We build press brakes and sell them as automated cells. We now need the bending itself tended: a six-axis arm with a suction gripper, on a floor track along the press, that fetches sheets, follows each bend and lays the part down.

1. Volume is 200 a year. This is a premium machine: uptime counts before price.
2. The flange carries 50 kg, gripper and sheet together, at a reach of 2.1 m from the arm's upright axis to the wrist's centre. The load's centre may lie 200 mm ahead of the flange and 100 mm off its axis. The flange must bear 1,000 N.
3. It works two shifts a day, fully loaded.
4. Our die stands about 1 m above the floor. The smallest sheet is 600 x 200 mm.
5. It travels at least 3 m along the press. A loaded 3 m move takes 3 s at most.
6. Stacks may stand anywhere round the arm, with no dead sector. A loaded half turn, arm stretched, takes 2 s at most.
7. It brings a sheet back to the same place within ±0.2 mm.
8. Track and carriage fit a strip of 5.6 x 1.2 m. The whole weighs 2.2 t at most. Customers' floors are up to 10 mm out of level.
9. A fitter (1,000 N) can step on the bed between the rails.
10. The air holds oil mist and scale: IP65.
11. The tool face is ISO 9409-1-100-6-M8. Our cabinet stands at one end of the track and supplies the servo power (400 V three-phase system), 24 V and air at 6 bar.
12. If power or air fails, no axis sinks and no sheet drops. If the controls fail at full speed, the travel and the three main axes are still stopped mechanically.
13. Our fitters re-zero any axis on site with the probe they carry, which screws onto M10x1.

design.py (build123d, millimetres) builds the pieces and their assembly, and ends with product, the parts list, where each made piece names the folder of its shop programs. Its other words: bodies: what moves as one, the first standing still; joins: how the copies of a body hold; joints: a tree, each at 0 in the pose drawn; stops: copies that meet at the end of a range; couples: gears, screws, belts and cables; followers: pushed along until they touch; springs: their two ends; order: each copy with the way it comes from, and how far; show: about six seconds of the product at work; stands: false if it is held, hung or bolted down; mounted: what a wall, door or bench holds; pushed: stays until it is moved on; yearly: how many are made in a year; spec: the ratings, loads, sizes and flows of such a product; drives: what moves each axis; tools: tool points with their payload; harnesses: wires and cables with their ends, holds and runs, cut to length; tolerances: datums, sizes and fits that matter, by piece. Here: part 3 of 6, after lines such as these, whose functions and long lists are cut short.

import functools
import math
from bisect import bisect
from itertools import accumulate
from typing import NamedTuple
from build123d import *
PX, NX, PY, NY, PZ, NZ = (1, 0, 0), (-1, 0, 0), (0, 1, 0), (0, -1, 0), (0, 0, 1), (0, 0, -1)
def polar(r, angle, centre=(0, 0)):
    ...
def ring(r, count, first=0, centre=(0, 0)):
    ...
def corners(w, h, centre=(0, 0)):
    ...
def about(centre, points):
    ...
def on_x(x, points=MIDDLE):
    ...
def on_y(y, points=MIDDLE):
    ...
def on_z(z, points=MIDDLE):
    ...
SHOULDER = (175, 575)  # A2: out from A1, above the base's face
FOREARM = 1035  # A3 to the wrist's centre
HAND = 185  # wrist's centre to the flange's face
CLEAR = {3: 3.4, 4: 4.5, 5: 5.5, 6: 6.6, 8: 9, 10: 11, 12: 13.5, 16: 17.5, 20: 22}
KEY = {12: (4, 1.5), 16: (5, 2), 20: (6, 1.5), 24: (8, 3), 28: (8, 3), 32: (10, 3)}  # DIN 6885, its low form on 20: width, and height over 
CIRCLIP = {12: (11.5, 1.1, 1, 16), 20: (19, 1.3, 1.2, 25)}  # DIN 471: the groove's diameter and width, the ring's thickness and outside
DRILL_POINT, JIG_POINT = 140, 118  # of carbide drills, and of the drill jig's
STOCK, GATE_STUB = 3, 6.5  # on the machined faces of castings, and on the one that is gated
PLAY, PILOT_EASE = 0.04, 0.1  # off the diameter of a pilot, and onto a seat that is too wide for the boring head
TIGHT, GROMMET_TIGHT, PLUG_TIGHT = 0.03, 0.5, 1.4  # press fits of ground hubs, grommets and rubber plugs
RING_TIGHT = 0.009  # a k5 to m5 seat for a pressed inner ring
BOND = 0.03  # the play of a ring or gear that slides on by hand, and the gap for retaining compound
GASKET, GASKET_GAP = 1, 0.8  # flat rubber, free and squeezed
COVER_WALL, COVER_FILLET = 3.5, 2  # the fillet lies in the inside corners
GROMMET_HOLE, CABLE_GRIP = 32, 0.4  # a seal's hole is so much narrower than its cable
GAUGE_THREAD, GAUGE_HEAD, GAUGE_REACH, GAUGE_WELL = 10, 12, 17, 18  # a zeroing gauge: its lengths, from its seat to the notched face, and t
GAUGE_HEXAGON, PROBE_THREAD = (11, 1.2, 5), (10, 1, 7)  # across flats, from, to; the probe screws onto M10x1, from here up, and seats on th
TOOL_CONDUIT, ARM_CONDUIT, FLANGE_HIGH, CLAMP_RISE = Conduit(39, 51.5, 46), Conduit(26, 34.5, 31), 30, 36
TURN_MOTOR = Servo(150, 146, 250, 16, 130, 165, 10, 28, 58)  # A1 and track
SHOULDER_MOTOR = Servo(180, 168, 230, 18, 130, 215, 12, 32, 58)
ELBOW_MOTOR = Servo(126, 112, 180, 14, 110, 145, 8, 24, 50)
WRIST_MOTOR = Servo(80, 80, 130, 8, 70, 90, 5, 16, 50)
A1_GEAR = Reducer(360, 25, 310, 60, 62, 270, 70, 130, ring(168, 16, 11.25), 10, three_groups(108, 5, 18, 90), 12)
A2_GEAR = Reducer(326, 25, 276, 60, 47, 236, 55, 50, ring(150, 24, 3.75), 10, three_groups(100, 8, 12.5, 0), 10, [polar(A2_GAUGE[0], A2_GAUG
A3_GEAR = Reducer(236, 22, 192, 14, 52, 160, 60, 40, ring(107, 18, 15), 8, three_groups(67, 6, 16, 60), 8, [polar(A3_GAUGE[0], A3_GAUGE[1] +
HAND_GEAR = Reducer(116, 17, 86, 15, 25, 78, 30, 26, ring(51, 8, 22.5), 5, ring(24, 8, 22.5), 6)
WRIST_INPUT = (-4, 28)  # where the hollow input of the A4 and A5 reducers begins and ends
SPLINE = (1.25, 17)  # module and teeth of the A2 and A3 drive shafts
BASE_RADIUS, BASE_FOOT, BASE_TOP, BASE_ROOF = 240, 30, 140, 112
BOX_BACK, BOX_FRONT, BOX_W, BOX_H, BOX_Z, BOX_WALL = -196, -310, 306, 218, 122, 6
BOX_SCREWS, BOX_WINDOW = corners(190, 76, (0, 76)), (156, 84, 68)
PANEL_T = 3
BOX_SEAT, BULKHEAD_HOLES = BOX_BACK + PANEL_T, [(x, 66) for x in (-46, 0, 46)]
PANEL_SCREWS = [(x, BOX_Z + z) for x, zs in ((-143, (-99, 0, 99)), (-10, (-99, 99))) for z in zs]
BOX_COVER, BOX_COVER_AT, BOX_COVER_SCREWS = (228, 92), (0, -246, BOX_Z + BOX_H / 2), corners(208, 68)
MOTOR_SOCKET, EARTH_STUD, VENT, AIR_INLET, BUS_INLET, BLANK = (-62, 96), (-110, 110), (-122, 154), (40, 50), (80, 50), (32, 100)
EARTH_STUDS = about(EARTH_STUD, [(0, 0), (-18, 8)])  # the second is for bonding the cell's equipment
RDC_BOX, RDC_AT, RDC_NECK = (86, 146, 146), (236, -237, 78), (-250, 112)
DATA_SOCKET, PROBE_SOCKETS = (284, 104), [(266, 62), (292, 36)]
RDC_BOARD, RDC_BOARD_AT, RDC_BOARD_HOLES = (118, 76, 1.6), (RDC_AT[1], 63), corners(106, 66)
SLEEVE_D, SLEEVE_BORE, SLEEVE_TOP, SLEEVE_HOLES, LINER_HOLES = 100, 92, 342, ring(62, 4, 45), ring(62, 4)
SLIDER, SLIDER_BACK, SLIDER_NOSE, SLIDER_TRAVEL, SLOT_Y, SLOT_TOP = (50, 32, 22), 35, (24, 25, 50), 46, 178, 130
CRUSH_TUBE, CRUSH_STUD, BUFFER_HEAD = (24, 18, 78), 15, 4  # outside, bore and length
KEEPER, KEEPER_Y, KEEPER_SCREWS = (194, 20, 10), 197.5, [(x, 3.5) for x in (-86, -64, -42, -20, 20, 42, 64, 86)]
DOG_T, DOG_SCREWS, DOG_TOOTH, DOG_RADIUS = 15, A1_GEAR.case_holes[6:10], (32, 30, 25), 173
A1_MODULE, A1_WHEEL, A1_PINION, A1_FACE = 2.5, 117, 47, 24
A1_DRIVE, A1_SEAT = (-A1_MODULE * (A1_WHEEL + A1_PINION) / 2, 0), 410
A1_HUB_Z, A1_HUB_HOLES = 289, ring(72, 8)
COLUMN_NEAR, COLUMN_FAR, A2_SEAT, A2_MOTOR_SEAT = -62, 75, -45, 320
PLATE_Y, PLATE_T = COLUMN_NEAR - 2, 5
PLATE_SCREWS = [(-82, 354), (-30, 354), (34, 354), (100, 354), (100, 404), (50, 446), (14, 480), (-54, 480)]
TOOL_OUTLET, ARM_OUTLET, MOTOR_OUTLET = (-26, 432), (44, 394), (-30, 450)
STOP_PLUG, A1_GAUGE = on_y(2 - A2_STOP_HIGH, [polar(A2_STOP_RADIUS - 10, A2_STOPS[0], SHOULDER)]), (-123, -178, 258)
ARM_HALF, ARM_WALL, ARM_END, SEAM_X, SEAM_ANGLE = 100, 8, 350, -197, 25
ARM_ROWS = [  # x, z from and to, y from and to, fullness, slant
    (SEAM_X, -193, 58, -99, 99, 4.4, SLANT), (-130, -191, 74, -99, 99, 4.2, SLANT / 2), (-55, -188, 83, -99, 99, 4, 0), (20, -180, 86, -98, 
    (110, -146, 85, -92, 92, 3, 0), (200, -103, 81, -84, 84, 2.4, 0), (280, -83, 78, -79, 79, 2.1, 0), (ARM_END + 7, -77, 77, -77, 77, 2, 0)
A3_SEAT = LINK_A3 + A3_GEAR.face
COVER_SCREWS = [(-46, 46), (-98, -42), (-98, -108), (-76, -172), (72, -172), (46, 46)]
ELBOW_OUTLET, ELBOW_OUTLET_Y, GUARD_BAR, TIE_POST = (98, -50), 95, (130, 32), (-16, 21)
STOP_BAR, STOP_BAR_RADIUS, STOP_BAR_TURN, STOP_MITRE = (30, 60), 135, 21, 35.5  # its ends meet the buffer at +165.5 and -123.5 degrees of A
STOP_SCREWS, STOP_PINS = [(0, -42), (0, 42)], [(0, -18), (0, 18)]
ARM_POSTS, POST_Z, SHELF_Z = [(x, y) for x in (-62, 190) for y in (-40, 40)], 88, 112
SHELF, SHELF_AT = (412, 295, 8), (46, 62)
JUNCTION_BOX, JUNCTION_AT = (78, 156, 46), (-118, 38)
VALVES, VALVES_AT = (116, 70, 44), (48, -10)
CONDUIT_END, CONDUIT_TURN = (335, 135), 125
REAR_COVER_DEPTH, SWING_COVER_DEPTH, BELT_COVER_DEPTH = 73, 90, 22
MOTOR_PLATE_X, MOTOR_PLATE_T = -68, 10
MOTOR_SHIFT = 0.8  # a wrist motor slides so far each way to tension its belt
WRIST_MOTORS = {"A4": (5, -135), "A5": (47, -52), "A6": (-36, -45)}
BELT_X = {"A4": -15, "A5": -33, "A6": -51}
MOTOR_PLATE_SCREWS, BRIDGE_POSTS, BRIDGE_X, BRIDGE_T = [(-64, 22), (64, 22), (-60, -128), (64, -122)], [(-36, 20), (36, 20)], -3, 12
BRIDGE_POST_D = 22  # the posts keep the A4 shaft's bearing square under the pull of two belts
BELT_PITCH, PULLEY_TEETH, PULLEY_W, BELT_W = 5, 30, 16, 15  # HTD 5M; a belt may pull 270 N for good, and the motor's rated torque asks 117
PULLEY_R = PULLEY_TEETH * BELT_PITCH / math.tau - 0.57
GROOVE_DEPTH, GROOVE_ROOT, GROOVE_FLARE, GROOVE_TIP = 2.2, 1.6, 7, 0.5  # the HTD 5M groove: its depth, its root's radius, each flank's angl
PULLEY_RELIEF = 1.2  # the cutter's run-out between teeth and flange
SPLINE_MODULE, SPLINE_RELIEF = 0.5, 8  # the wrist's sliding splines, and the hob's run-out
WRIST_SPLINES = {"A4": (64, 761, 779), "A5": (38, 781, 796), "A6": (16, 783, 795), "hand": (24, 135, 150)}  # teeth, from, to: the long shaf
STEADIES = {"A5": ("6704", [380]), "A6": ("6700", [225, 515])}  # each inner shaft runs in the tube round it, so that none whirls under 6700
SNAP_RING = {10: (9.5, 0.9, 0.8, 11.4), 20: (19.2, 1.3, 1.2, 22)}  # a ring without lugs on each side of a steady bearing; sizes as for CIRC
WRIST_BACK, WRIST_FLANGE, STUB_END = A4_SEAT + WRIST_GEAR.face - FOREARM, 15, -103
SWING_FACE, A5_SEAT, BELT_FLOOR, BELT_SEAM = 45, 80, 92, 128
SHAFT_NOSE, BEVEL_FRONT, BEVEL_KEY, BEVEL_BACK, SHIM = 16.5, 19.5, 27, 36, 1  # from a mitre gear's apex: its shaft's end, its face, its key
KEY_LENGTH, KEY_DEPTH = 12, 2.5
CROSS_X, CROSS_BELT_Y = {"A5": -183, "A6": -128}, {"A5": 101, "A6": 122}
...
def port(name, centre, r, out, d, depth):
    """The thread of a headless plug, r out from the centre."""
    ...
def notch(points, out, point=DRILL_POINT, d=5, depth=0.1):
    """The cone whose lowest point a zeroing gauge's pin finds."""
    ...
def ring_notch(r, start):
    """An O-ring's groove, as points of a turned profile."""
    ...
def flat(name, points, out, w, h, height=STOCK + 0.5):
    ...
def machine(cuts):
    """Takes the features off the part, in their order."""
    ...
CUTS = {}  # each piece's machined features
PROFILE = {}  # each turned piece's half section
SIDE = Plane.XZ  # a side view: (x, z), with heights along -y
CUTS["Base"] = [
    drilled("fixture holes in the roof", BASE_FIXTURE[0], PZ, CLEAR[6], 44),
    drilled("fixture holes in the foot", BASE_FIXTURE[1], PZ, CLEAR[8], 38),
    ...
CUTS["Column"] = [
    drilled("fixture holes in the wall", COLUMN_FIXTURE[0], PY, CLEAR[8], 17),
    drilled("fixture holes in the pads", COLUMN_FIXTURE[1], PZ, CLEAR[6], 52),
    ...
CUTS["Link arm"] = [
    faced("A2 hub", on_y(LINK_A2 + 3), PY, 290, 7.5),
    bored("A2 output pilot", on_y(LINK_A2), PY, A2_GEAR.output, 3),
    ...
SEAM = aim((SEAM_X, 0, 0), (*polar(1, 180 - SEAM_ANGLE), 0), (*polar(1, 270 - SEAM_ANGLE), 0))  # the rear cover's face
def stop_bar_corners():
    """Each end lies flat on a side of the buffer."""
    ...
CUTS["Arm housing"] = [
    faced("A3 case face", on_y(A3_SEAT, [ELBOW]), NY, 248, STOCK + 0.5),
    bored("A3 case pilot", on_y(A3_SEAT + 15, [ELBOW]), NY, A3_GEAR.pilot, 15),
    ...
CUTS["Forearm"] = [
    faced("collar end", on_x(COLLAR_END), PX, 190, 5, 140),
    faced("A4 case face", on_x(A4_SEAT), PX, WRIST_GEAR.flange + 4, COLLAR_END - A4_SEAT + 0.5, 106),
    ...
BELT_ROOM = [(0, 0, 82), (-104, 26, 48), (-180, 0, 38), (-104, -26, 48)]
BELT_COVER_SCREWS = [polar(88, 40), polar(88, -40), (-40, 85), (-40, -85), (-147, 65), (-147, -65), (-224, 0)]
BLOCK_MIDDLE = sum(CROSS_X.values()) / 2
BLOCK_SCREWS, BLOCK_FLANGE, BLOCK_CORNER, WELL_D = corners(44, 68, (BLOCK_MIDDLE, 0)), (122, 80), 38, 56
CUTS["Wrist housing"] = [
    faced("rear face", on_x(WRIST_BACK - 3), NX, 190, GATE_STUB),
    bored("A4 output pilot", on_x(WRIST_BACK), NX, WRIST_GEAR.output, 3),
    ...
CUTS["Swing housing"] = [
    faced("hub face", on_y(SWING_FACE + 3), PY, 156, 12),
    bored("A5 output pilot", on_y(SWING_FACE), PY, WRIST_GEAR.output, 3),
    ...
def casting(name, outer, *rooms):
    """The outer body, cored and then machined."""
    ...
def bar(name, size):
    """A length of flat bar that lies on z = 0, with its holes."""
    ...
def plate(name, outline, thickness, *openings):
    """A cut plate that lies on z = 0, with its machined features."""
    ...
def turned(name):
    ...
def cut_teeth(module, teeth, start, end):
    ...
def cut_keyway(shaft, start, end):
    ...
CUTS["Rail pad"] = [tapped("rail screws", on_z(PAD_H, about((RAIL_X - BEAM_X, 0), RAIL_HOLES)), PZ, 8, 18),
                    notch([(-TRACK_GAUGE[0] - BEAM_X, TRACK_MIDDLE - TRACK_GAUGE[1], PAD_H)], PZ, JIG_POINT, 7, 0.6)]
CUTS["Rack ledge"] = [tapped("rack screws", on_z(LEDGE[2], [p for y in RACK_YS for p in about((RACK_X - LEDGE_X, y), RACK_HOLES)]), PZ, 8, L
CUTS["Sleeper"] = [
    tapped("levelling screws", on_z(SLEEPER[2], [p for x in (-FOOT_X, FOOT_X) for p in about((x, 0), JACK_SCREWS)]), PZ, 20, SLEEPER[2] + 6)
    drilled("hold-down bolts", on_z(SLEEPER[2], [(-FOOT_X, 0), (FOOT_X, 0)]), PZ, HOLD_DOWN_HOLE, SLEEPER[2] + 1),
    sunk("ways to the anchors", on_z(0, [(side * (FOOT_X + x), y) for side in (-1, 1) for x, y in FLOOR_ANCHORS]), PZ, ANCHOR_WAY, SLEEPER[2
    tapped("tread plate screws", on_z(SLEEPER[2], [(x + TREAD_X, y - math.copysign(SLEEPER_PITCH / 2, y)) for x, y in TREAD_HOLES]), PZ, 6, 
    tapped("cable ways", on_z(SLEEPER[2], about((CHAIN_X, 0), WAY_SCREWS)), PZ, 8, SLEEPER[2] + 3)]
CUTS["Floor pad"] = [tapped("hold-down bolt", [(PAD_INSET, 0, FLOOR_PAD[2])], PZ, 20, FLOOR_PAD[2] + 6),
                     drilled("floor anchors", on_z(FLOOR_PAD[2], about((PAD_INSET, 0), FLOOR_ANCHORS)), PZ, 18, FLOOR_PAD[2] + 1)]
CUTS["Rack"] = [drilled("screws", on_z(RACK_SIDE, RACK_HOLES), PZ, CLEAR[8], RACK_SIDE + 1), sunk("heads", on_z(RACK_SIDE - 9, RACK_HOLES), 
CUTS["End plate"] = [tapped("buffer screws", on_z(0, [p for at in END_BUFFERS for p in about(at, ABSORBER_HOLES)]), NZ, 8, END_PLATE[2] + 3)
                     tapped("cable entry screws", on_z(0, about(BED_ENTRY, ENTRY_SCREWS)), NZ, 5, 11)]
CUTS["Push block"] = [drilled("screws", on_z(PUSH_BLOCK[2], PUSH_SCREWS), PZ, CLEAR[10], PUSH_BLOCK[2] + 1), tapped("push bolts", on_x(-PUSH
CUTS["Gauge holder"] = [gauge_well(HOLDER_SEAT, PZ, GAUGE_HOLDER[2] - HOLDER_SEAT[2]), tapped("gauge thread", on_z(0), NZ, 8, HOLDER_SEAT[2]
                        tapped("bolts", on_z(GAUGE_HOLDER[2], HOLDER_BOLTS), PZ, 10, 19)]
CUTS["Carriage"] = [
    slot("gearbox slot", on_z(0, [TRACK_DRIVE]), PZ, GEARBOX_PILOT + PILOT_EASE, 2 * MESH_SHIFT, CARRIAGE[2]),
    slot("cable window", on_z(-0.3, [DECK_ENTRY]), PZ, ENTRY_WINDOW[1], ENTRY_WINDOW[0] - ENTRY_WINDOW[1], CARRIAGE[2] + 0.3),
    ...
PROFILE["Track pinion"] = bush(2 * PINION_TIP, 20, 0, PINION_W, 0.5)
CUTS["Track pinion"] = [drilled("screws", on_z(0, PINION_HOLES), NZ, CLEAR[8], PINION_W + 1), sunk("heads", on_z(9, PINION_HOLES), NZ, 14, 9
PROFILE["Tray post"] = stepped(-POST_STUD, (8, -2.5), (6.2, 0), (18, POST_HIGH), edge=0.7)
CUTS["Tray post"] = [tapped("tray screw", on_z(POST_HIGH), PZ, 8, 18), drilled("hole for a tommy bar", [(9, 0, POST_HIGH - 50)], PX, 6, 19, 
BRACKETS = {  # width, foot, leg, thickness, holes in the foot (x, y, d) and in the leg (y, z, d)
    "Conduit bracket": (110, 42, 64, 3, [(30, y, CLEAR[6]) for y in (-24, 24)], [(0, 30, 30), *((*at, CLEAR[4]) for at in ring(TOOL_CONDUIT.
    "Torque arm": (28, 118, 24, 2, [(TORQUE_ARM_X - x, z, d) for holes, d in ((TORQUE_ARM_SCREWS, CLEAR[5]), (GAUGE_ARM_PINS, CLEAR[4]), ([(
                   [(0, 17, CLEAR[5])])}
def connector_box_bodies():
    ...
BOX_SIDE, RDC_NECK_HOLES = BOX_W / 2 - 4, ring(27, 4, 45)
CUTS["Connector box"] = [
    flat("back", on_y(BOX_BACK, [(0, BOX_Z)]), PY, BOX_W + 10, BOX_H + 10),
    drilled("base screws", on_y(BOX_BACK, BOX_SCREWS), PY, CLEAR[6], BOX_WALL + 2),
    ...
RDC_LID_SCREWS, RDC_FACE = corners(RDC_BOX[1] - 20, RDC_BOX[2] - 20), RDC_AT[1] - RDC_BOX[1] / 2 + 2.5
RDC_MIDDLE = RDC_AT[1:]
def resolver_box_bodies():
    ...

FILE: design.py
CUTS["Resolver box"] = [
    flat("back", on_x(RDC_AT[0], [RDC_MIDDLE]), NX, RDC_BOX[1] + 10, RDC_BOX[2] + 10),
    sunk("neck hole", on_x(RDC_AT[0] + 9, [RDC_NECK]), NX, GROMMET_HOLE, 9),
    drilled("neck screws", on_x(RDC_AT[0], about(RDC_NECK, RDC_NECK_HOLES)), NX, CLEAR[5], 8),
    flat("lid face", on_x(RDC_AT[0] + RDC_BOX[0] - GASKET_GAP, [RDC_MIDDLE]), PX, RDC_BOX[1] + 20, RDC_BOX[2] + 20, GATE_STUB),
    sunk("screw seats", on_x(RDC_AT[0] + BOX_WALL, about(RDC_NECK, RDC_NECK_HOLES) + about(RDC_BOARD_AT, RDC_BOARD_HOLES)), PX, 10, 2),
    tapped("lid screws", on_x(RDC_AT[0] + RDC_BOX[0] - GASKET_GAP, about(RDC_MIDDLE, RDC_LID_SCREWS)), PX, 5, 11),
    tapped("board screws", on_x(RDC_AT[0], about(RDC_BOARD_AT, RDC_BOARD_HOLES)), NX, 3, 8),
    sunk("socket seats", on_y(RDC_FACE, [DATA_SOCKET, *PROBE_SOCKETS]), NY, 28, 3),
    tapped("data socket", on_y(RDC_FACE, [DATA_SOCKET]), NY, 20, 11, 1.5),
    tapped("small sockets", on_y(RDC_FACE, PROBE_SOCKETS), NY, 16, 11, 1.5)]
NECK_LENGTH = RDC_AT[0] - BOX_SIDE
PROFILE["Box neck"] = bush(74, 36, 0, NECK_LENGTH, 1)
CUTS["Box neck"] = [drilled("screws", on_z(NECK_LENGTH, RDC_NECK_HOLES), PZ, 8, NECK_LENGTH + 0.5)]


def make_connector_box():
    with BuildPart() as piece:
        casting("Connector box", *connector_box_bodies())
    return piece.part


def make_resolver_box():
    with BuildPart() as piece:
        casting("Resolver box", *resolver_box_bodies())
    return piece.part


def make_resolver_box_lid():
    with BuildPart() as piece:
        plate("Resolver box lid", oblong(*RDC_BOX[1:], 12), PANEL_T, *(disc(CLEAR[5], at) for at in RDC_LID_SCREWS))
    return piece.part


def make_resolver_board():
    with BuildPart() as piece:
        plate("Resolver board", oblong(*RDC_BOARD[:2]), RDC_BOARD[2], *(disc(3.2, at) for at in RDC_BOARD_HOLES))
    return piece.part


SOCKET_SCREWS, BLANK_SCREWS = corners(32, 103), corners(38, 38)  # heavy-duty bulkhead housing, size 16 B
CUTS["Motor panel"] = [tapped("vent", on_z(PANEL_T, [VENT]), PZ, 12, 6, 1)]


def panel_outline(side):
    holes = [disc(CLEAR[5], (-side * x, z)) for x, z in PANEL_SCREWS]
    holes += [oblong(35, 86, 2, MOTOR_SOCKET), *(disc(8.4, at) for at in EARTH_STUDS)] if side < 0 else [disc(26, BLANK), disc(16.4, AIR_INLET), disc(16.4, BUS_INLET)]
    holes += [disc(CLEAR[4], at) for at in (about(MOTOR_SOCKET, SOCKET_SCREWS) if side < 0 else about(BLANK, BLANK_SCREWS))]
    return less(oblong(BOX_W / 2 - 0.5, BOX_H, 4, (side * (BOX_W / 4 + 0.25), BOX_Z)), *holes).face()


def make_motor_panel():
    with BuildPart() as piece:
        plate("Motor panel", panel_outline(-1), PANEL_T)
    return piece.part


def make_media_panel():
    with BuildPart() as piece:
        plate("Media panel", panel_outline(1), PANEL_T)
    return piece.part


def make_bulkhead():
    with BuildPart() as piece:
        plate("Bulkhead", oblong(220, 112, 8, (0, 72)), PANEL_T, *(disc(CLEAR[6], at) for at in BOX_SCREWS), *(disc(GROMMET_HOLE, at) for at in BULKHEAD_HOLES))
    return piece.part


def make_blanking_plate():
    with BuildPart() as piece:
        plate("Blanking plate", oblong(52, 52, 3), PANEL_T, *(disc(CLEAR[4], at) for at in BLANK_SCREWS))
    return piece.part


def make_box_cover():
    with BuildPart() as piece:
        plate("Box cover", oblong(*BOX_COVER, 4), PANEL_T, *(disc(CLEAR[4], at) for at in BOX_COVER_SCREWS))
    return piece.part


CUTS["Stop dog"] = [drilled("screws", on_z(DOG_T, DOG_SCREWS), PZ, CLEAR[10], DOG_T + 1)]
CUTS["Stop keeper"] = [drilled("screws", on_z(KEEPER[2], KEEPER_SCREWS), PZ, CLEAR[8], KEEPER[2] + 1)]


def stop_dog_outline():
    first, *_, last = DOG_SCREWS
    return wrap([(*first, 11.5), (-DOG_RADIUS - 12, 20, 6), (-DOG_RADIUS - 12, -20, 6), (*last, 11.5), (0, 0, -A1_GEAR.pilot / 2 - 1)])


def make_stop_dog():
    with BuildPart() as piece:
        plate("Stop dog", stop_dog_outline(), DOG_T)
    return piece.part


def make_stop_tooth():
    with BuildPart() as piece:
        bar("Stop tooth", DOG_TOOTH)
    return piece.part


def make_stop_keeper():
    with BuildPart() as piece:
        bar("Stop keeper", KEEPER)
    return piece.part


SLIDER_PLAY = 0.2


def stop_slider_outlines():
    upper = lambda length: oblong(length, SLIDER_NOSE[1] - SLIDER_PLAY, 2, (0, (SLIDER_NOSE[1] - SLIDER[1]) / 2))
    return {"body": oblong(SLIDER[0], SLIDER[1] - SLIDER_PLAY, 2), "back": upper(SLIDER[0]), "nose": upper(SLIDER_NOSE[0])}


def make_stop_slider():
    outlines = stop_slider_outlines()
    with BuildPart() as piece:
        pad(outlines["body"], 0, SLIDER[2] - SLIDER_PLAY)
        pad(outlines["back"], 0, SLIDER_BACK)
        pad(outlines["nose"], 0, SLIDER_NOSE[2])
    return piece.part


PROFILE["Crush tube"] = stepped(-CRUSH_STUD, (10, -3), (7.8, 0), (CRUSH_TUBE[0], CRUSH_TUBE[2]),
                                inside=[(CRUSH_TUBE[1] / 2 + 0.4, CRUSH_TUBE[2]), (CRUSH_TUBE[1] / 2, CRUSH_TUBE[2] - 0.4), (CRUSH_TUBE[1] / 2, 2), (0, 2), (0, -CRUSH_STUD)])


def make_crush_tube():
    with BuildPart() as piece:
        turned("Crush tube")
    return piece.part


TOOL_EARS, ARM_EARS = 25, -20  # how the conduit flanges are turned
CUTS["Conduit plate"] = [tapped("flange screws", on_z(PLATE_T, ring(TOOL_CONDUIT.ears, 2, TOOL_EARS, TOOL_OUTLET) + ring(ARM_CONDUIT.ears, 2, ARM_EARS, ARM_OUTLET)), PZ, 4, PLATE_T + 2)]


def conduit_plate_outline():
    rim = wrap([(*PLATE_SCREWS[0], 11), (*PLATE_SCREWS[3], 11), (*PLATE_SCREWS[4], 11), (*SHOULDER, -168), (*PLATE_SCREWS[6], 11), (*PLATE_SCREWS[7], 11)])
    return less(rim, disc(44, TOOL_OUTLET), disc(32, ARM_OUTLET), *(disc(CLEAR[5], at) for at in PLATE_SCREWS)).face()


def make_conduit_plate():
    with BuildPart() as piece:
        plate("Conduit plate", conduit_plate_outline(), PLATE_T)
    return piece.part


SLEEVE_R, SLEEVE_LENGTH, SLEEVE_RING = (SLEEVE_D - 2 * PLAY) / 2, SLEEVE_TOP - BASE_ROOF, 18
PROFILE["Cable sleeve"] = [(SLEEVE_BORE / 2 + 3, -5), (70, -5), (70, 0), (SLEEVE_R, 0), *ring_notch(SLEEVE_R, SLEEVE_RING), (SLEEVE_R, SLEEVE_LENGTH - 3), (SLEEVE_R - 1, SLEEVE_LENGTH),
                           (SLEEVE_BORE / 2 + 1.5, SLEEVE_LENGTH), (SLEEVE_BORE / 2, SLEEVE_LENGTH - 3), (SLEEVE_BORE / 2, -2)]
CUTS["Cable sleeve"] = [drilled("screws", on_z(-5, SLEEVE_HOLES), NZ, CLEAR[5], 6), tapped("liner screws", on_z(-5, LINER_HOLES), NZ, 4, 7)]
LINER_R, LINER_BORE, LINER_FLANGE, LINER_SEAT, LINER_LENGTH = SLEEVE_BORE / 2 - 0.5, 82, 8, 3.5, SLEEVE_LENGTH + 12  # keeps the harnesses off the steel and iron
PROFILE["Sleeve liner"] = [(70, -LINER_FLANGE), (70, 0), (LINER_R, 0), (LINER_R, LINER_LENGTH - 1), (LINER_R - 0.5, LINER_LENGTH),
                           (LINER_BORE / 2 + 3, LINER_LENGTH), (LINER_BORE / 2 + 1, LINER_LENGTH - 3), (LINER_BORE / 2, LINER_LENGTH - 8),
                           (LINER_BORE / 2, 6), (LINER_BORE / 2 + 2, -1), (LINER_BORE / 2 + 7, 2 - LINER_FLANGE), (LINER_BORE / 2 + 14, -LINER_FLANGE)]
CUTS["Sleeve liner"] = [sunk("room for the sleeve's screws", on_z(0, SLEEVE_HOLES), NZ, 10, LINER_FLANGE), drilled("screws", on_z(-LINER_FLANGE, LINER_HOLES), NZ, CLEAR[4], LINER_FLANGE + 1),
                        sunk("heads", on_z(-LINER_SEAT, LINER_HOLES), NZ, 8, LINER_FLANGE - LINER_SEAT)]
WHEEL_TIP, A1_PINION_TIP, A1_PINION_LENGTH = A1_MODULE * (A1_WHEEL / 2 + 1), A1_MODULE * (A1_PINION / 2 + 1), A1_SEAT - A1_HUB_Z - 2
PROFILE["Centre gear"] = [(A1_GEAR.hub / 2 + 0.5, 0), (WHEEL_TIP, 0), (WHEEL_TIP, A1_FACE), (132, A1_FACE), (124, 10), (A1_GEAR.hub / 2, 10), (A1_GEAR.hub / 2, 0.5)]
CUTS["Centre gear"] = [drilled("screws", on_z(0, A1_HUB_HOLES), NZ, CLEAR[6], 11)]
HUB_LAND, HUB_RELIEF = 1.5, 1  # a hub stops on its motor's shoulder with a narrow land, and the rest of its face stands back from the housing


def hub_mouth(hub, bore, end):
    """The end of a hub that faces its motor, from the outer radius to the bore's."""
    face = end - HUB_RELIEF
    return [(hub, face - 1), (hub - 1, face), (bore + HUB_LAND, face), (bore + HUB_LAND, end), (bore + 0.5, end), (bore, end - 0.5)]


PROFILE["A1 pinion"] = [(19, 0), (A1_PINION_TIP, 0), (A1_PINION_TIP, A1_FACE + 2), (30, A1_FACE + 2), (26, A1_FACE + 6),
                        *hub_mouth(26, 14, A1_PINION_LENGTH), (14, A1_PINION_LENGTH - 55), (19, A1_PINION_LENGTH - 58)]
GRUB_DEPTH = 20  # a set screw's distance from the socket's mouth
CUTS["A1 pinion"] = [tapped("set screw", [(0, 26, A1_PINION_LENGTH - GRUB_DEPTH)], PY, 6, 15)]
SPLINE_TIP, SPLINE_LENGTH = SPLINE[0] * (SPLINE[1] / 2 + 1), 30

SHOULDER_SHAFT, ELBOW_SHAFT = A2_MOTOR_SEAT - 3 - A2_SEAT - A2_GEAR.back + SPLINE_LENGTH + 18, ARM_HALF - 3 - A3_SEAT - A3_GEAR.back + SPLINE_LENGTH + 18


def drive_shaft_profile(length, motor, r):
    """Spline, run-out for the hob, a cone that leads a seal's lip onto the shank, and a socket for the motor's shaft."""
    bore, hub, deep = motor.shaft / 2, motor.shaft / 2 + 8, motor.reach + 4
    return [(0, 0), (SPLINE_TIP - 1, 0), (SPLINE_TIP, 1), (SPLINE_TIP, SPLINE_LENGTH), (8.8, SPLINE_LENGTH), (8.8, SPLINE_LENGTH + 19), (max(r - 1.5, SPLINE_TIP), SPLINE_LENGTH + 19), (r, SPLINE_LENGTH + 23),
            (r, length - deep - 14), (hub, length - deep - 6), *hub_mouth(hub, bore, length), (bore, length - deep), (0, length - deep)]


PROFILE["Shoulder drive shaft"] = drive_shaft_profile(SHOULDER_SHAFT, SHOULDER_MOTOR, 18)
PROFILE["Elbow drive shaft"] = drive_shaft_profile(ELBOW_SHAFT, ELBOW_MOTOR, 12.5)
CUTS["Shoulder drive shaft"] = [tapped("set screw", [(0, SHOULDER_MOTOR.shaft / 2 + 8, SHOULDER_SHAFT - GRUB_DEPTH)], PY, 6, 11)]
CUTS["Elbow drive shaft"] = [tapped("set screw", [(0, ELBOW_MOTOR.shaft / 2 + 8, ELBOW_SHAFT - GRUB_DEPTH)], PY, 6, 11)]
MOTOR_HUBS = {"Motor pulley": 7, "Long motor pulley": 25}  # A4's belt lies furthest from the motors
KEYWAYS = {  # the shaft, from, to
    "A1 pinion": (TURN_MOTOR.shaft, A1_PINION_LENGTH - 58, A1_PINION_LENGTH),
    "Shoulder drive shaft": (SHOULDER_MOTOR.shaft, SHOULDER_SHAFT - SHOULDER_MOTOR.reach + 4, SHOULDER_SHAFT),
    "Elbow drive shaft": (ELBOW_MOTOR.shaft, ELBOW_SHAFT - ELBOW_MOTOR.reach + 4, ELBOW_SHAFT),
    **{name: (WRIST_MOTOR.shaft, 0, PULLEY_W + 1 + hub) for name, hub in MOTOR_HUBS.items()}}
PIN_TIP, PIN_CLIPS, SPRING_SEAT = 0.5 - GAUGE_REACH, (-GAUGE_THREAD - 0.6, GAUGE_HEAD - 3), 2
GAUGE_SPRING = {"wire": 0.4, "outer": 5, "active_coils": 5, "free_length": 9, "fitted_length": PIN_CLIPS[1] - SPRING_SEAT}
PROFILE["Zeroing gauge"] = stepped(-GAUGE_THREAD, (8, -2.5), (6.2, 0), (10, GAUGE_HEXAGON[1]), (13, GAUGE_HEXAGON[2]), (8.6, PROBE_THREAD[2]), (PROBE_THREAD[0], GAUGE_HEAD), edge=0.7,
                                   inside=[(3.25, GAUGE_HEAD), (3.25, SPRING_SEAT), (1.55, SPRING_SEAT), (1.55, -GAUGE_THREAD)])
PROFILE["Gauge pin"] = [(0.2, PIN_TIP), (1.5, PIN_TIP + 1.3),
                        *stepped(PIN_TIP, (3, PIN_CLIPS[0]), (2.3, PIN_CLIPS[0] + 0.7), (3, PIN_CLIPS[1] - 0.1), (2.3, PIN_CLIPS[1] + 0.6), (3, GAUGE_HEAD), edge=0.3)[2:]]
PROFILE["Gauge post"] = stepped(-15, (10, -3), (7.8, 0), (16, A1_GAUGE[2] - GAUGE_REACH - SLOT_TOP), edge=1)
CUTS["Gauge post"] = [notch(on_z(A1_GAUGE[2] - GAUGE_REACH - SLOT_TOP), PZ, JIG_POINT)]


def make_centre_gear():
    with BuildPart() as piece:
        turned("Centre gear")
        cut_teeth(A1_MODULE, A1_WHEEL, 0, A1_FACE)
    return piece.part


def make_a1_pinion():
    with BuildPart() as piece:
        turned("A1 pinion")
        cut_teeth(A1_MODULE, A1_PINION, 0, A1_FACE + 2)
        cut_keyway(*KEYWAYS["A1 pinion"])
    return piece.part


def make_shoulder_drive_shaft():
    with BuildPart() as piece:
        turned("Shoulder drive shaft")
        cut_teeth(*SPLINE, 0, SPLINE_LENGTH)
        cut_keyway(*KEYWAYS["Shoulder drive shaft"])
    return piece.part


def make_elbow_drive_shaft():
    with BuildPart() as piece:
        turned("Elbow drive shaft")
        cut_teeth(*SPLINE, 0, SPLINE_LENGTH)
        cut_keyway(*KEYWAYS["Elbow drive shaft"])
    return piece.part


# ================================================================ Wrist drive
def pulley_profile(bore, *hubs):
    """Teeth from z = 0, a flange behind them, and the diameter and length of each step of a hub."""
    end, back = PULLEY_W + 1, []
    for d, length in hubs:
        back, end = back + [(d / 2, end), (d / 2, end + length)], end + length
    teeth, neck = PULLEY_W - PULLEY_RELIEF, PULLEY_R - GROOVE_DEPTH - 0.2
    return [(PULLEY_R, 0), (PULLEY_R, teeth), (neck, teeth), (neck, PULLEY_W), (26, PULLEY_W), (26, PULLEY_W + 1), *back, (bore / 2 + 0.25, end), (bore / 2, end - 0.25)]


SMALL_SEAT, TUBE_SEAT, LARGE_SEAT = 9, 18, 30  # each pulley is pressed on at the bench, up to a shoulder
PROFILE |= {name: pulley_profile(WRIST_MOTOR.shaft, (30, hub)) + [(WRIST_MOTOR.shaft / 2, 0)] for name, hub in MOTOR_HUBS.items()}
PROFILE["Small-bore pulley"] = pulley_profile(SMALL_SEAT - TIGHT) + [((SMALL_SEAT - TIGHT) / 2, 0)]
PROFILE["Tube pulley"] = pulley_profile(TUBE_SEAT - TIGHT, (23, 10)) + [((TUBE_SEAT - TIGHT) / 2, 0)]
PROFILE["Bearing pulley"] = pulley_profile(LARGE_SEAT - TIGHT, (42, 10), (35, 4)) + [((LARGE_SEAT - TIGHT) / 2, PULLEY_W), (16, PULLEY_W), (16, 0.4), (16.4, 0)]
PULLEY_GRUB = {name: PULLEY_W + 1 + hub / 2 for name, hub in MOTOR_HUBS.items()}
CUTS |= {name: [tapped("set screw", [(0, 15, z)], PY, 4, 9)] for name, z in PULLEY_GRUB.items()}


def groove_side():
    """A tooth gap on +X, from its root outward: where the flank begins and ends, the middle of the tip's radius, and where that meets the rim."""
    centre, across = PULLEY_R - GROOVE_DEPTH + GROOVE_ROOT, 90 + GROOVE_FLARE
    along, beside = polar(centre, -GROOVE_FLARE, (0, GROOVE_ROOT + GROOVE_TIP))
    foot = polar(GROOVE_ROOT, across, (centre, 0))
    head = polar(math.sqrt((PULLEY_R - GROOVE_TIP) ** 2 - beside ** 2) - along, GROOVE_FLARE, foot)
    tip = polar(GROOVE_TIP, across, head)
    return foot, head, polar(GROOVE_TIP, -45, tip), polar(PULLEY_R, math.degrees(math.atan2(tip[1], tip[0])))


def groove_outline():
    left = [*groove_side(), (PULLEY_R + 1, groove_side()[-1][1])]
    right = [(x, -y) for x, y in left]
    edges = [Edge.make_three_point_arc(left[0], (PULLEY_R - GROOVE_DEPTH, 0), right[0]), Edge.make_line(left[-1], right[-1])]
    for side in (left, right):
        edges += [Edge.make_line(*side[:2]), Edge.make_three_point_arc(*side[1:4]), Edge.make_line(*side[3:])]
    return Face(Wire.combine(edges)[0])


def pulley(name):
    turned(name)
    with PolarLocations(0, PULLEY_TEETH):
        add(prism(groove_outline(), -1, PULLEY_W - PULLEY_RELIEF / 2), mode=Mode.SUBTRACT)


def make_motor_pulley():
    with BuildPart() as piece:
        pulley("Motor pulley")
        cut_keyway(*KEYWAYS["Motor pulley"])
    return piece.part


def make_long_motor_pulley():
    with BuildPart() as piece:
        pulley("Long motor pulley")
        cut_keyway(*KEYWAYS["Long motor pulley"])
    return piece.part


def make_small_bore_pulley():
    with BuildPart() as piece:
        pulley("Small-bore pulley")
    return piece.part


def make_tube_pulley():
    with BuildPart() as piece:
        pulley("Tube pulley")
    return piece.part


def make_bearing_pulley():
    with BuildPart() as piece:
        pulley("Bearing pulley")
    return piece.part


def splined(name):
    """A shaft's last two steps: the hob's run-out, and the spline."""
    teeth, start, end = WRIST_SPLINES[name]
    return (spline_d(teeth, -1.4), start), (spline_d(teeth, 1) - 0.1, end)


def clipped(d, face, side):
    """The step up to a circlip's groove and the groove, which lies on one side of a face."""
    groove, width, *_ = CIRCLIP[d]
    return (d - BOND, min(face, face + side * width)), (groove, max(face, face + side * width))


def steadied(axis):
    """The steps of a long shaft up to its last steady bearing, each of which lies between two snap rings."""
    code, places = STEADIES[axis]
    d, _, bearing = THIN_BEARINGS[code]
    groove, width, *_ = SNAP_RING[d]
    return [step for x in places for start in (x - width, x + bearing) for step in ((d - BOND, start), (groove, start + width))]


def eased(profile, r, z):
    """Turns the profile's corner at (r, z) into a cone that leads a seal's lip on."""
    k, (drop, length) = profile.index((r, z)), LIP_LEAD
    return profile[:k] + ([(r - drop, z), (r, z + length)] if profile[k + 1][0] == r else [(r, z - length), (r - drop, z)]) + profile[k + 1:]


def tube(start, bore, *steps, relief=(0, 0)):
    """relief: the bore's first end is so much wider a side, and so far in."""
    r, end, (ease, depth) = bore / 2, steps[-1][1], relief
    step = [(r, start + depth + ease), (r + ease, start + depth)] if ease else []
    return stepped(start, *steps, inside=[(r + 0.4, end), (r, end - 0.4), *step, (r + ease, start + 0.4 - ease), (r + 0.4, start)])


def keyseat(d, z):
    return [Cut("keyseat", "keyseat", [(d / 2, 0, z)], PX, KEY[d][0], KEY_DEPTH, KEY_LENGTH)]


# Along the forearm. The long shafts are located at the elbow only, and slide in splines at the wrist as the arm warms.
RUN_OUT = {name: start - SPLINE_RELIEF for name, (_, start, _) in WRIST_SPLINES.items()}
APEX = {axis: FOREARM + x for axis, x in CROSS_X.items()}
TAIL_X, TUBE_RING_X = MOTOR_PLATE_X - 7, BELT_X["A4"] - 7  # the A6 shaft's and the A5 shaft's bearings
QUILL_X, STUB_X, STUB_RING_X, SOCKET_SPARE = WRIST_SPLINES["A5"][1], WRIST_SPLINES["A6"][1], 806, 1.5
SHAFT_BORES = {"A4": 27, "A5": 15}  # the tubes are broached through to H7, and centre the steady bearings' outer rings, which slide in them
BORE_RELIEF = (0.1, 32)  # a pressed pulley closes the bore under it, and the steady bearings go in that way
PROFILE["A4 shaft"] = tube(BELT_X["A4"], SHAFT_BORES["A4"], (LARGE_SEAT + RING_TIGHT, BRIDGE_X + BRIDGE_T), (33, RUN_OUT["A4"]), *splined("A4"), relief=BORE_RELIEF)
PROFILE["A5 shaft"] = tube(BELT_X["A5"] - PULLEY_W, SHAFT_BORES["A5"], (TUBE_SEAT, TUBE_RING_X), *steadied("A5"), (20 - BOND, RUN_OUT["A5"]), *splined("A5"), relief=BORE_RELIEF)
PROFILE["A6 shaft"] = stepped(TAIL_X, (7 + RING_TIGHT, MOTOR_PLATE_X), (SMALL_SEAT, BELT_X["A6"] + 1), *steadied("A6"), (10 - BOND, RUN_OUT["A6"]), *splined("A6"))
PROFILE["A5 quill"] = stepped(QUILL_X, (28, FOREARM + WRIST_BACK), (25 + RING_TIGHT, FOREARM + WRIST_BACK + 12.8), *clipped(20, APEX["A5"] - BEVEL_FRONT, 1), (20 - BOND, APEX["A5"] - SHAFT_NOSE),
                              inside=[(6.5, APEX["A5"] - SHAFT_NOSE), (6.5, STUB_RING_X + STUB_SEAL[2]), (9, STUB_RING_X + STUB_SEAL[2]), (9, QUILL_X + 1.5), (10.5, QUILL_X)])
PROFILE["A5 quill"] = eased([(14, QUILL_X), *PROFILE["A5 quill"][2:]], 14, QUILL_X)
STUB_FLOOR = WRIST_SPLINES["A6"][2] + 3
PROFILE["A6 stub"] = stepped(STUB_X, *clipped(12, APEX["A6"] - BEVEL_BACK, -1), *clipped(12, APEX["A6"] - BEVEL_FRONT, 1), (12 - BOND, FOREARM + STUB_END - 6), (10 - BOND, FOREARM + STUB_END),
                             inside=[(0, FOREARM + STUB_END), (0, STUB_FLOOR), (3.5, STUB_FLOOR), (3.5, STUB_X + 1.3), (4.8, STUB_X)])
# In the wrist, each from its mitre gear's apex
MITRE_SEAT = *clipped(12, BEVEL_FRONT, -1), (12 - BOND, BEVEL_BACK)
CROSS_SHAFTS = {"A5": ("Cross shaft", CROSS_BELT_Y["A5"]), "A6": ("Long cross shaft", CROSS_BELT_Y["A6"] - 1)}  # and the pulley's shoulder
PROFILE |= {name: eased(stepped(SHAFT_NOSE, *MITRE_SEAT, (12 + RING_TIGHT, BEVEL_BACK + 8), (15, BELT_FLOOR - 1), (12 + RING_TIGHT, y), (SMALL_SEAT, y + PULLEY_W + 1)), 7.5, BELT_FLOOR - 1)
            for name, y in CROSS_SHAFTS.values()}
PROFILE["Swing shaft"] = eased(stepped(-BEVEL_BACK - 8, (12 - BOND, SHIM - BEVEL_FRONT), (15, CROSS_BELT_Y["A5"]), (12 + RING_TIGHT, CROSS_BELT_Y["A6"]),
                                       (SMALL_SEAT, CROSS_BELT_Y["A6"] + PULLEY_W + 1)), 7.5, SHIM - BEVEL_FRONT)
PROFILE["A6 input shaft"] = eased(stepped(SHAFT_NOSE, *MITRE_SEAT, (15 + RING_TIGHT, INPUT_SEAL_X), (17, RUN_OUT["hand"] - 0.1), *splined("hand")), 8.5, RUN_OUT["hand"] - 0.1)
INPUT_COLLAR = CROSS_BELT_Y["A5"] - A5_SEAT + WRIST_INPUT[0]  # from the pulley's bearing to the face that stops on the reducer's input
INPUT_SPLINE = (WRIST_SPLINES["A4"][0], INPUT_COLLAR + 13, INPUT_COLLAR + 30)
PROFILE["A5 input sleeve"] = tube(0.5, 26, (LARGE_SEAT, INPUT_COLLAR - 2), (39, INPUT_COLLAR), (spline_d(INPUT_SPLINE[0], -1.4), INPUT_SPLINE[1]), (spline_d(INPUT_SPLINE[0], 1) - 0.1, INPUT_SPLINE[2]))
SHAFT_SPLINES = {**{f"{axis} shaft": WRIST_SPLINES[axis] for axis in WRIST_MOTORS}, "A6 input shaft": WRIST_SPLINES["hand"], "A5 input sleeve": INPUT_SPLINE}
SHAFT_SOCKETS = {"A5 quill": WRIST_SPLINES["A5"], "A6 stub": WRIST_SPLINES["A6"]}
CUTS |= {"A5 quill": keyseat(20, APEX["A5"] - BEVEL_KEY), "A6 stub": keyseat(12, APEX["A6"] - BEVEL_KEY), "Swing shaft": keyseat(12, -BEVEL_KEY)}
CUTS |= {name: keyseat(12, BEVEL_KEY) for name in ("Cross shaft", "Long cross shaft", "A6 input shaft")}
SEAL_LANDS = {name: (start - 1, start + seal[2] + 1) for name, start, seal in (  # hardened and plunge-ground
    ("A5 quill", FOREARM + QUILL_SEAL_X, QUILL_SEAL), ("A6 stub", STUB_RING_X, STUB_SEAL), ("Cross shaft", CROSS_SEAL_Y, CROSS_SEAL), ("Long cross shaft", CROSS_SEAL_Y, CROSS_SEAL),
    ("Swing shaft", SWING_SEAL_Y, CROSS_SEAL), ("A6 input shaft", INPUT_SEAL_X, INPUT_SEAL))}


def wrist_shaft(name):
    turned(name)
    if name in SHAFT_SPLINES:
        cut_teeth(SPLINE_MODULE, *SHAFT_SPLINES[name])
    if name in SHAFT_SOCKETS:
        teeth, start, end = SHAFT_SOCKETS[name]
        pocket(polygon(spline_socket(teeth)), start, end + SOCKET_SPARE)


IDLER_HIGH, IDLER_R, IDLER_FOOT = IDLER_COLLAR[1] + ROLLER[2] + 0.5, (ROLLER[0] - BOND) / 2, CROSS_BELT_Y["A6"] - CROSS_BELT_Y["A5"]
IDLER_SOCKET = IDLER_HIGH - 6  # its floor
PROFILE["Idler eccentric"] = [(0, 0), (IDLER_COLLAR[0] / 2, 0), (IDLER_COLLAR[0] / 2, IDLER_COLLAR[1]), (IDLER_R, IDLER_COLLAR[1]), (IDLER_R, IDLER_HIGH - 0.4),
                              (IDLER_R - 0.4, IDLER_HIGH), (0, IDLER_HIGH)]
CUTS["Idler eccentric"] = [drilled("clamp screw", [(-IDLER_THROW, 0, IDLER_HIGH)], PZ, 6.2, IDLER_HIGH + 0.5),
                           drilled("socket", [(IDLER_KEY[1], 0, IDLER_HIGH)], PZ, IDLER_KEY[0] + 0.1, 9, JIG_POINT)]
PROFILE["Idler foot"] = bush(18, 6.2, 0, IDLER_FOOT, 0.4)
PROFILE["Bridge post"] = bush(BRIDGE_POST_D, CLEAR[6], 0, BRIDGE_X - MOTOR_PLATE_X, 0.4)
CUTS["Stop bar"] = [drilled("screws", on_z(STOP_BAR[1], STOP_SCREWS), PZ, CLEAR[12], STOP_BAR[1] + 0.5), sunk("heads", on_z(STOP_BAR[1] - 13, STOP_SCREWS), PZ, 20, 13),
                    reamed("pins", on_z(0, STOP_PINS), NZ, 12, STOP_BAR[1] + 0.5)]
PROFILE["Shelf post"] = bush(22, CLEAR[8], 0, SHELF_Z - POST_Z, 0.5)
CUTS["Motor plate"] = [
    bored("motor openings", on_z(MOTOR_PLATE_T, WRIST_MOTORS.values()), NZ, WRIST_MOTOR.pilot + 2 * MOTOR_SHIFT, MOTOR_PLATE_T, WRIST_MOTOR.pilot - 4),
    tapped("motor screws", on_z(0, [p for at in WRIST_MOTORS.values() for p in WRIST_MOTOR.holes(at) if math.hypot(*p) > 16]), NZ, 5, MOTOR_PLATE_T + 2),
    tapped("post screws", on_z(0, BRIDGE_POSTS), NZ, 6, MOTOR_PLATE_T + 2.5),
    tapped("tie post", on_z(0, [TIE_POST]), NZ, 5, MOTOR_PLATE_T + 2),
    drilled("housing screws", on_z(0, MOTOR_PLATE_SCREWS), NZ, CLEAR[8], MOTOR_PLATE_T + 0.5),
    drilled("shaft way", on_z(MOTOR_PLATE_T), PZ, 18, MOTOR_PLATE_T + 0.5),
    bored("A6 shaft bearing seat", on_z(MOTOR_PLATE_T - 7), PZ, 22, 7, 18)]
CUTS["Bearing bridge"] = [bored("A4 shaft bearing seat", on_z(BRIDGE_T - 9), PZ, 47, 9, 43), drilled("post screws", on_z(BRIDGE_T, BRIDGE_POSTS), PZ, CLEAR[6], BRIDGE_T + 0.5)]


def make_stop_bar():
    with BuildPart() as piece:
        plate("Stop bar", polygon(stop_bar_corners()), STOP_BAR[1])
    return piece.part


def motor_plate_outline():
    return wrap([(-27, -167, 9), (37, -167, 9), (64, -122, 12), (79, -84, 8), (79, -20, 8), (64, 22, 11), (-64, 22, 11), (-68, -13, 8), (-68, -77, 8), (-60, -128, 13)])


def bearing_bridge_outline():
    return wrap([(0, 0, 31), (*BRIDGE_POSTS[1], 11), (*BRIDGE_POSTS[0], 11)]).cut(disc(43)).face()


def make_motor_plate():
    with BuildPart() as piece:
        plate("Motor plate", motor_plate_outline(), MOTOR_PLATE_T)
    return piece.part


def make_bearing_bridge():
    with BuildPart() as piece:
        plate("Bearing bridge", bearing_bridge_outline(), BRIDGE_T)
    return piece.part


BLOCK_BORES, BLOCK_LOW, BLOCK_TOP = [(x - BLOCK_MIDDLE, 0) for x in CROSS_X.values()], BEVEL_BACK - BELT_FLOOR, 7
CUTS["Bearing block"] = [
    drilled("shaft ways", on_z(BLOCK_LOW, BLOCK_BORES), NZ, 21, BLOCK_TOP - BLOCK_LOW - 7),
    bored("inner bearing seats", on_z(BLOCK_LOW + 8, BLOCK_BORES), NZ, 28, 8, 21),
    bored("seal seats", on_z(CROSS_SEAL_Y + CROSS_SEAL[2] - BELT_FLOOR, BLOCK_BORES), NZ, CROSS_SEAL[1], CROSS_SEAL[2] + 1, 21),
    bored("outer bearing seats", on_z(BLOCK_TOP - 8, BLOCK_BORES), PZ, 28, 8),
    drilled("screws", on_z(BLOCK_TOP, about((-BLOCK_MIDDLE, 0), BLOCK_SCREWS)), PZ, CLEAR[5], BLOCK_TOP + 0.5)]


def bearing_block_body():
    return wrap([(*at, WELL_D / 2 - PLAY) for at in BLOCK_BORES])


def make_bearing_block():
    with BuildPart() as piece:
        pad(oblong(*BLOCK_FLANGE, BLOCK_CORNER), 0, BLOCK_TOP)
        pad(bearing_block_body(), BLOCK_LOW, 0)
        machine(CUTS["Bearing block"])
    return piece.part


LID_HUB, LID_T, LID_R, LID_RING = -BEVEL_BACK - SWING_SEAM, 6, 57 - PLAY / 2, 2.5
PROFILE["Gear lid"] = [(0, -LID_T), (69, -LID_T), (70, 1 - LID_T), (70, 0), (LID_R, 0), *ring_notch(LID_R, LID_RING), (LID_R, 6.9), (56.4, 7.5), (24, 7.5), (20, 11.5), (20, LID_HUB),
                       (14.4, LID_HUB), (14, LID_HUB - 0.4), (14, LID_HUB - 8), (11, LID_HUB - 8), (11, LID_HUB - 12), (0, LID_HUB - 12)]
CUTS["Gear lid"] = [drilled("screws", on_z(-LID_T, LID_SCREWS), NZ, CLEAR[5], LID_T + 0.5),
                    *(port("oil port", at, LID_T, NZ, 10, 16) for at in on_z(0, ring(44, 2, 90)))]
FLANGE_T = HAND - A6_SEAT - HAND_GEAR.face
PROFILE["Tool flange"] = [(0, 0), (HAND_GEAR.output / 2, 0), (HAND_GEAR.output / 2, -2.5), (HAND_GEAR.output / 2 + 0.5, -3), (FLANGE_D / 2 - 1, -3), (FLANGE_D / 2, -2),
                          (FLANGE_D / 2, FLANGE_T - 1), (FLANGE_D / 2 - 1, FLANGE_T), (FLANGE_PILOT / 2 + 0.5, FLANGE_T), (FLANGE_PILOT / 2, FLANGE_T - 0.5),
                          (FLANGE_PILOT / 2, FLANGE_T - 6), (0, FLANGE_T - 6)]
CUTS["Tool flange"] = [
    drilled("output screws", on_z(FLANGE_T - 6, HAND_GEAR.output_holes), PZ, CLEAR[6], FLANGE_T - 5),
    sunk("output screw heads", on_z(7, HAND_GEAR.output_holes), PZ, 11, FLANGE_T - 13),
    tapped("tool screws", on_z(FLANGE_T, FLANGE_HOLES), PZ, 8, 15),
    reamed("tool pin", on_z(FLANGE_T, FLANGE_PIN), PZ, 8, FLANGE_PIN_DEPTH),
    notch([(0, -FLANGE_D / 2, A6_GAUGE_X - HAND + FLANGE_T)], NY, JIG_POINT)]
CUTS["Gauge arm"] = [drilled("screws", on_z(GAUGE_ARM[2], about((-GAUGE_ARM_X, 0), TORQUE_ARM_SCREWS)), PZ, CLEAR[5], GAUGE_ARM[2] + 0.5),
                     reamed("pins", on_z(0, about((-GAUGE_ARM_X, 0), GAUGE_ARM_PINS)), NZ, 4, GAUGE_ARM[2] + 0.5),
                     tapped("gauge thread", [(A6_GAUGE_X - GAUGE_ARM_X, 0, GAUGE_ARM[2])], PZ, 8, GAUGE_ARM[2] + 3)]


def make_gauge_arm():
    with BuildPart() as piece:
        bar("Gauge arm", GAUGE_ARM)
    return piece.part


# ================================================================ Covers
def beyond(plane):
    return prism(oblong(700, 700), 0, 200, plane)


def cover_bodies(outer, inner, screws, d, seat):
    """A moulded shell on z = 0: its outside with a well for each screw, whose head sinks to seat, and its hollow with a column round each well."""
    lean = 120 * math.tan(math.radians(0.6))
    well = [(0, -1), (CLEAR[d] / 2, -1), (CLEAR[d] / 2, seat), (d, seat), (d + lean, 120), (0, 120)]
    column = [(0, -5), (d + 2.2, -5), (d + 2.2 + lean, 120), (0, 120)]
    return [less(body, *(round_body(profile, aim(at)) for at in on_z(0, screws))) for body, profile in ((outer, well), (inner, column))]

def eased(hollow):
    """A cover's hollow with the edges of its crown and facets rounded."""
    hollow = hollow.solid()
    return hollow.fillet(COVER_FILLET, [edge for face in hollow.faces().filter_by(GeomType.PLANE) if face.center().Z > COVER_WALL for edge in face.edges()])


def rear_cover_bodies():
    def body(wall):
        rows = ((SEAM_X + wall / 3, *ARM_ROWS[0][1:5]), (SEAM_X - REAR_COVER_DEPTH + 1.1 * wall, -187, 44, -95, 52))
        sections = [SEAM.to_local_coords(SIDE * flow_section(x, a + wall, b - wall, c + wall, d - wall, *ARM_ROWS[0][5:])) for x, a, b, c, d in rows]
        facet = Plane(SEAM.location.inverse() * Plane(origin=(-214, 0, 54), z_dir=(-86, 32, 39)).location)
        return Solid.make_loft(sections, True).cut(beyond(facet.offset(-wall)))

    return cover_bodies(body(0), eased(body(COVER_WALL)), [(-u, v) for u, v in COVER_SCREWS], 5, 5)


def swing_cover_bodies():
    def body(wall):
        dome = round_body([(0, -wall), (SWING_RADIUS - wall, -wall), (SWING_RADIUS - 2 - wall, 28, 60), (70 - wall, SWING_COVER_DEPTH - wall, 3), (0, SWING_COVER_DEPTH - wall)])
        facets = [Plane(origin=(*polar(r, a), SWING_COVER_DEPTH), z_dir=(*polar(1, a), lean)) for r, a, lean in ((52, 80, 0.55), (52, -80, 0.55), (46, 180, 0.75))]
        return less(dome, *(beyond(facet.offset(-wall)) for facet in facets))

    return cover_bodies(body(0), eased(body(COVER_WALL)), SWING_COVER_SCREWS, 5, 5)


def belt_cover_bodies():
    body = lambda wall: drafted(wrap([(x, z, r + 14 - wall) for x, z, r in BELT_ROOM]), Plane.XY, 0, BELT_COVER_DEPTH - wall, 14 - wall)
    return cover_bodies(body(0), body(3), BELT_COVER_SCREWS, 4, 4.5)


def make_rear_cover():
    with BuildPart() as piece:
        casting("Rear cover", *rear_cover_bodies())
    return piece.part


def make_swing_cover():
    with BuildPart() as piece:
        casting("Swing cover", *swing_cover_bodies())
    return piece.part


def make_belt_cover():
    with BuildPart() as piece:
        casting("Belt cover", *belt_cover_bodies())
    return piece.part


# ================================================================ Gaskets
def cover_rim(cover):
    return cover.faces().filter_by(Plane.XY).group_by(Axis.Z)[0].sort_by(SortBy.AREA)[-1]


def make_rear_gasket():
    """It follows the cover's rim, with a lobe under each screw's column."""
    rim, screws = cover_rim(make_rear_cover()), [(-u, v) for u, v in COVER_SCREWS]
    with BuildPart() as piece:
        extrude(rim, GASKET, PZ)
        for u, v in screws:
            pad(wrap([(u, v, 8), (u * 1.3, (v + 68) * 1.3 - 68, 14)]), 0, GASKET)
        extrude(Face(rim.outer_wire()), GASKET, PZ, mode=Mode.INTERSECT)
        for at in screws:
            pocket(disc(CLEAR[5], at), 0, GASKET)
    return piece.part


def make_belt_gasket():
    rim = cover_rim(make_belt_cover())
    with BuildPart() as piece:
        extrude(rim, GASKET, PZ)
    return piece.part


def make_panel_gasket():
    windows = [oblong(BOX_W / 2 - 26, BOX_H - 38, 6, (side * (BOX_W / 4 - 5), BOX_Z)) for side in (-1, 1)]
    with BuildPart() as piece:
        plate("Panel gasket", oblong(BOX_W, BOX_H, 12, (0, BOX_Z)), GASKET, *windows, *(disc(CLEAR[5], (side * x, z)) for x, z in PANEL_SCREWS for side in (-1, 1)))
    return piece.part


def make_lid_gasket():
    with BuildPart() as piece:
        plate("Lid gasket", oblong(*RDC_BOX[1:], 12), GASKET, oblong(RDC_BOX[1] - 18, RDC_BOX[2] - 18, 26), *(disc(CLEAR[5], at) for at in RDC_LID_SCREWS))
    return piece.part


def make_conduit_gasket():
    with BuildPart() as piece:
        plate("Conduit gasket", conduit_plate_outline(), GASKET)
    return piece.part


# ================================================================ Elbow shelf and gripper
JUNCTION_SCREWS, VALVE_SCREWS = corners(56, JUNCTION_BOX[1] + 14), corners(VALVES[0] + 12, 44)
CUTS["Elbow shelf"] = [
    tapped("box and valve screws", on_z(SHELF[2], about(JUNCTION_AT, JUNCTION_SCREWS) + about(VALVES_AT, VALVE_SCREWS)), PZ, 5, SHELF[2] + 2),
    tapped("conduit bracket screws", on_z(SHELF[2], [polar(y, CONDUIT_TURN + 90, polar(x, CONDUIT_TURN, CONDUIT_END)) for x, y, _ in BRACKETS["Conduit bracket"][4]]), PZ, 6, SHELF[2] + 2.5)]


def elbow_shelf_outline():
    rim = corners(SHELF[0] - 8, SHELF[1] - 8, SHELF_AT)
    root, tip = (polar(y, CONDUIT_TURN + 90, polar(x, CONDUIT_TURN, CONDUIT_END)) for x, y in ((-1, 90), (13, -50)))  # of the conduit's tab
    outline = wrap([(*rim[0], 4), (*rim[1], 4), (*root, -10), (*tip, 4), (CONDUIT_END[0] + 10, rim[2][1], 4), (*rim[3], 4)])
    return less(outline, *(disc(CLEAR[8], at) for at in ARM_POSTS)).face()


def make_elbow_shelf():
    with BuildPart() as piece:
        plate("Elbow shelf", elbow_shelf_outline(), SHELF[2])
    return piece.part


SPIGOT_R = (FLANGE_PILOT - PLAY) / 2
PROFILE["Gripper adapter"] = [(0, -5), (SPIGOT_R - 0.6, -5), (SPIGOT_R, -4.4), (SPIGOT_R, 0), (61, 0), (61, ADAPTER_T - 1), (60, ADAPTER_T), (0, ADAPTER_T)]
CUTS["Gripper adapter"] = [
    drilled("flange screws", on_z(0, FLANGE_HOLES), NZ, CLEAR[8], ADAPTER_T + 0.5), reamed("pin", on_z(0, FLANGE_PIN), NZ, 8, ADAPTER_T + 0.5),
    drilled("stem screws", on_z(-5, UNION_HOLES), NZ, CLEAR[6], ADAPTER_T + 5.5), sunk("stem screw heads", on_z(2, UNION_HOLES), NZ, 11, 7)]
SPINE_SCREWS, BAR_SCREWS, EJECTOR_SCREWS = corners(44, 16), [(0, -11), (0, 11)], [(0, 22), (0, 68)]
CUTS["Gripper stem"] = [tapped("adapter screws", on_z(0, UNION_HOLES), NZ, 6, 16), tapped("spine screws", on_z(STEM[2], SPINE_SCREWS), PZ, 6, 13),
                        *(tapped("ejector screws", on_y(side * STEM[1] / 2, EJECTOR_SCREWS), (0, side, 0), 4, 9) for side in (1, -1))]
CUTS["Gripper spine"] = [drilled("stem screws", on_z(SPINE[2], SPINE_SCREWS), PZ, CLEAR[6], SPINE[2] + 0.5),
                         tapped("cross bar screws", on_z(SPINE[2], [p for x in BAR_XS for p in about((x, 0), BAR_SCREWS)]), PZ, 6, 14)]
CUTS["Cross bar"] = [drilled("spine screws", on_z(CROSS_BAR[2], BAR_SCREWS), PZ, CLEAR[6], CROSS_BAR[2] + 0.5),
                     tapped("cup stems", on_z(CROSS_BAR[2], [(0, -CUP_Y), (0, CUP_Y)]), PZ, 10, CROSS_BAR[2] + 3.5)]


def make_gripper_stem():
    with BuildPart() as piece:
        bar("Gripper stem", STEM)
    return piece.part


def make_gripper_spine():
    with BuildPart() as piece:
        bar("Gripper spine", SPINE)
    return piece.part


def make_cross_bar():
    with BuildPart() as piece:
        bar("Cross bar", CROSS_BAR)
    return piece.part


def make_workpiece():
    """The sheet in the gripper, with both long edges bent."""
    length, width, t, flange = SHEET
    w = width / 2
    with BuildPart() as piece:
        section = [(-w, flange), (-w, 0, 2 * t), (w, 0, 2 * t), (w, flange), (w - t, flange), (w - t, t, t), (t - w, t, t), (t - w, flange)]
        extrude(half_section(section, Plane.XY), length / 2, both=True)
    return piece.part


# ================================================================ Plain turned pieces
def make_box_neck():
    with BuildPart() as piece:
        turned("Box neck")
    return piece.part


def make_cable_sleeve():
    with BuildPart() as piece:
        turned("Cable sleeve")
    return piece.part


def make_sleeve_liner():
    with BuildPart() as piece:
        turned("Sleeve liner")
    return piece.part


def gauge_hexagon():
    return wrap([(*at, 1) for at in ring((GAUGE_HEXAGON[0] - 2) / math.sqrt(3), 6)])


def make_zeroing_gauge():
    with BuildPart() as piece:
        turned("Zeroing gauge")
        pocket(disc(GAUGE_WELL).cut(gauge_hexagon()).face(), *GAUGE_HEXAGON[1:])
    return piece.part


def make_gauge_pin():
    with BuildPart() as piece:
        turned("Gauge pin")
    return piece.part


def make_gauge_post():
    with BuildPart() as piece:
        turned("Gauge post")
    return piece.part


def make_gauge_spring():
    with BuildPart() as piece:
        turn(bush(GAUGE_SPRING["outer"], GAUGE_SPRING["outer"] - 2 * GAUGE_SPRING["wire"], 0, GAUGE_SPRING["fitted_length"]))
    return piece.part


def make_a4_shaft():
    with BuildPart() as piece:
        wrist_shaft("A4 shaft")
    return piece.part


def make_a5_shaft():
    with BuildPart() as piece:
        wrist_shaft("A5 shaft")
    return piece.part


def make_a6_shaft():
    with BuildPart() as piece:
        wrist_shaft("A6 shaft")
    return piece.part


def make_a5_quill():
    with BuildPart() as piece:
        wrist_shaft("A5 quill")
    return piece.part
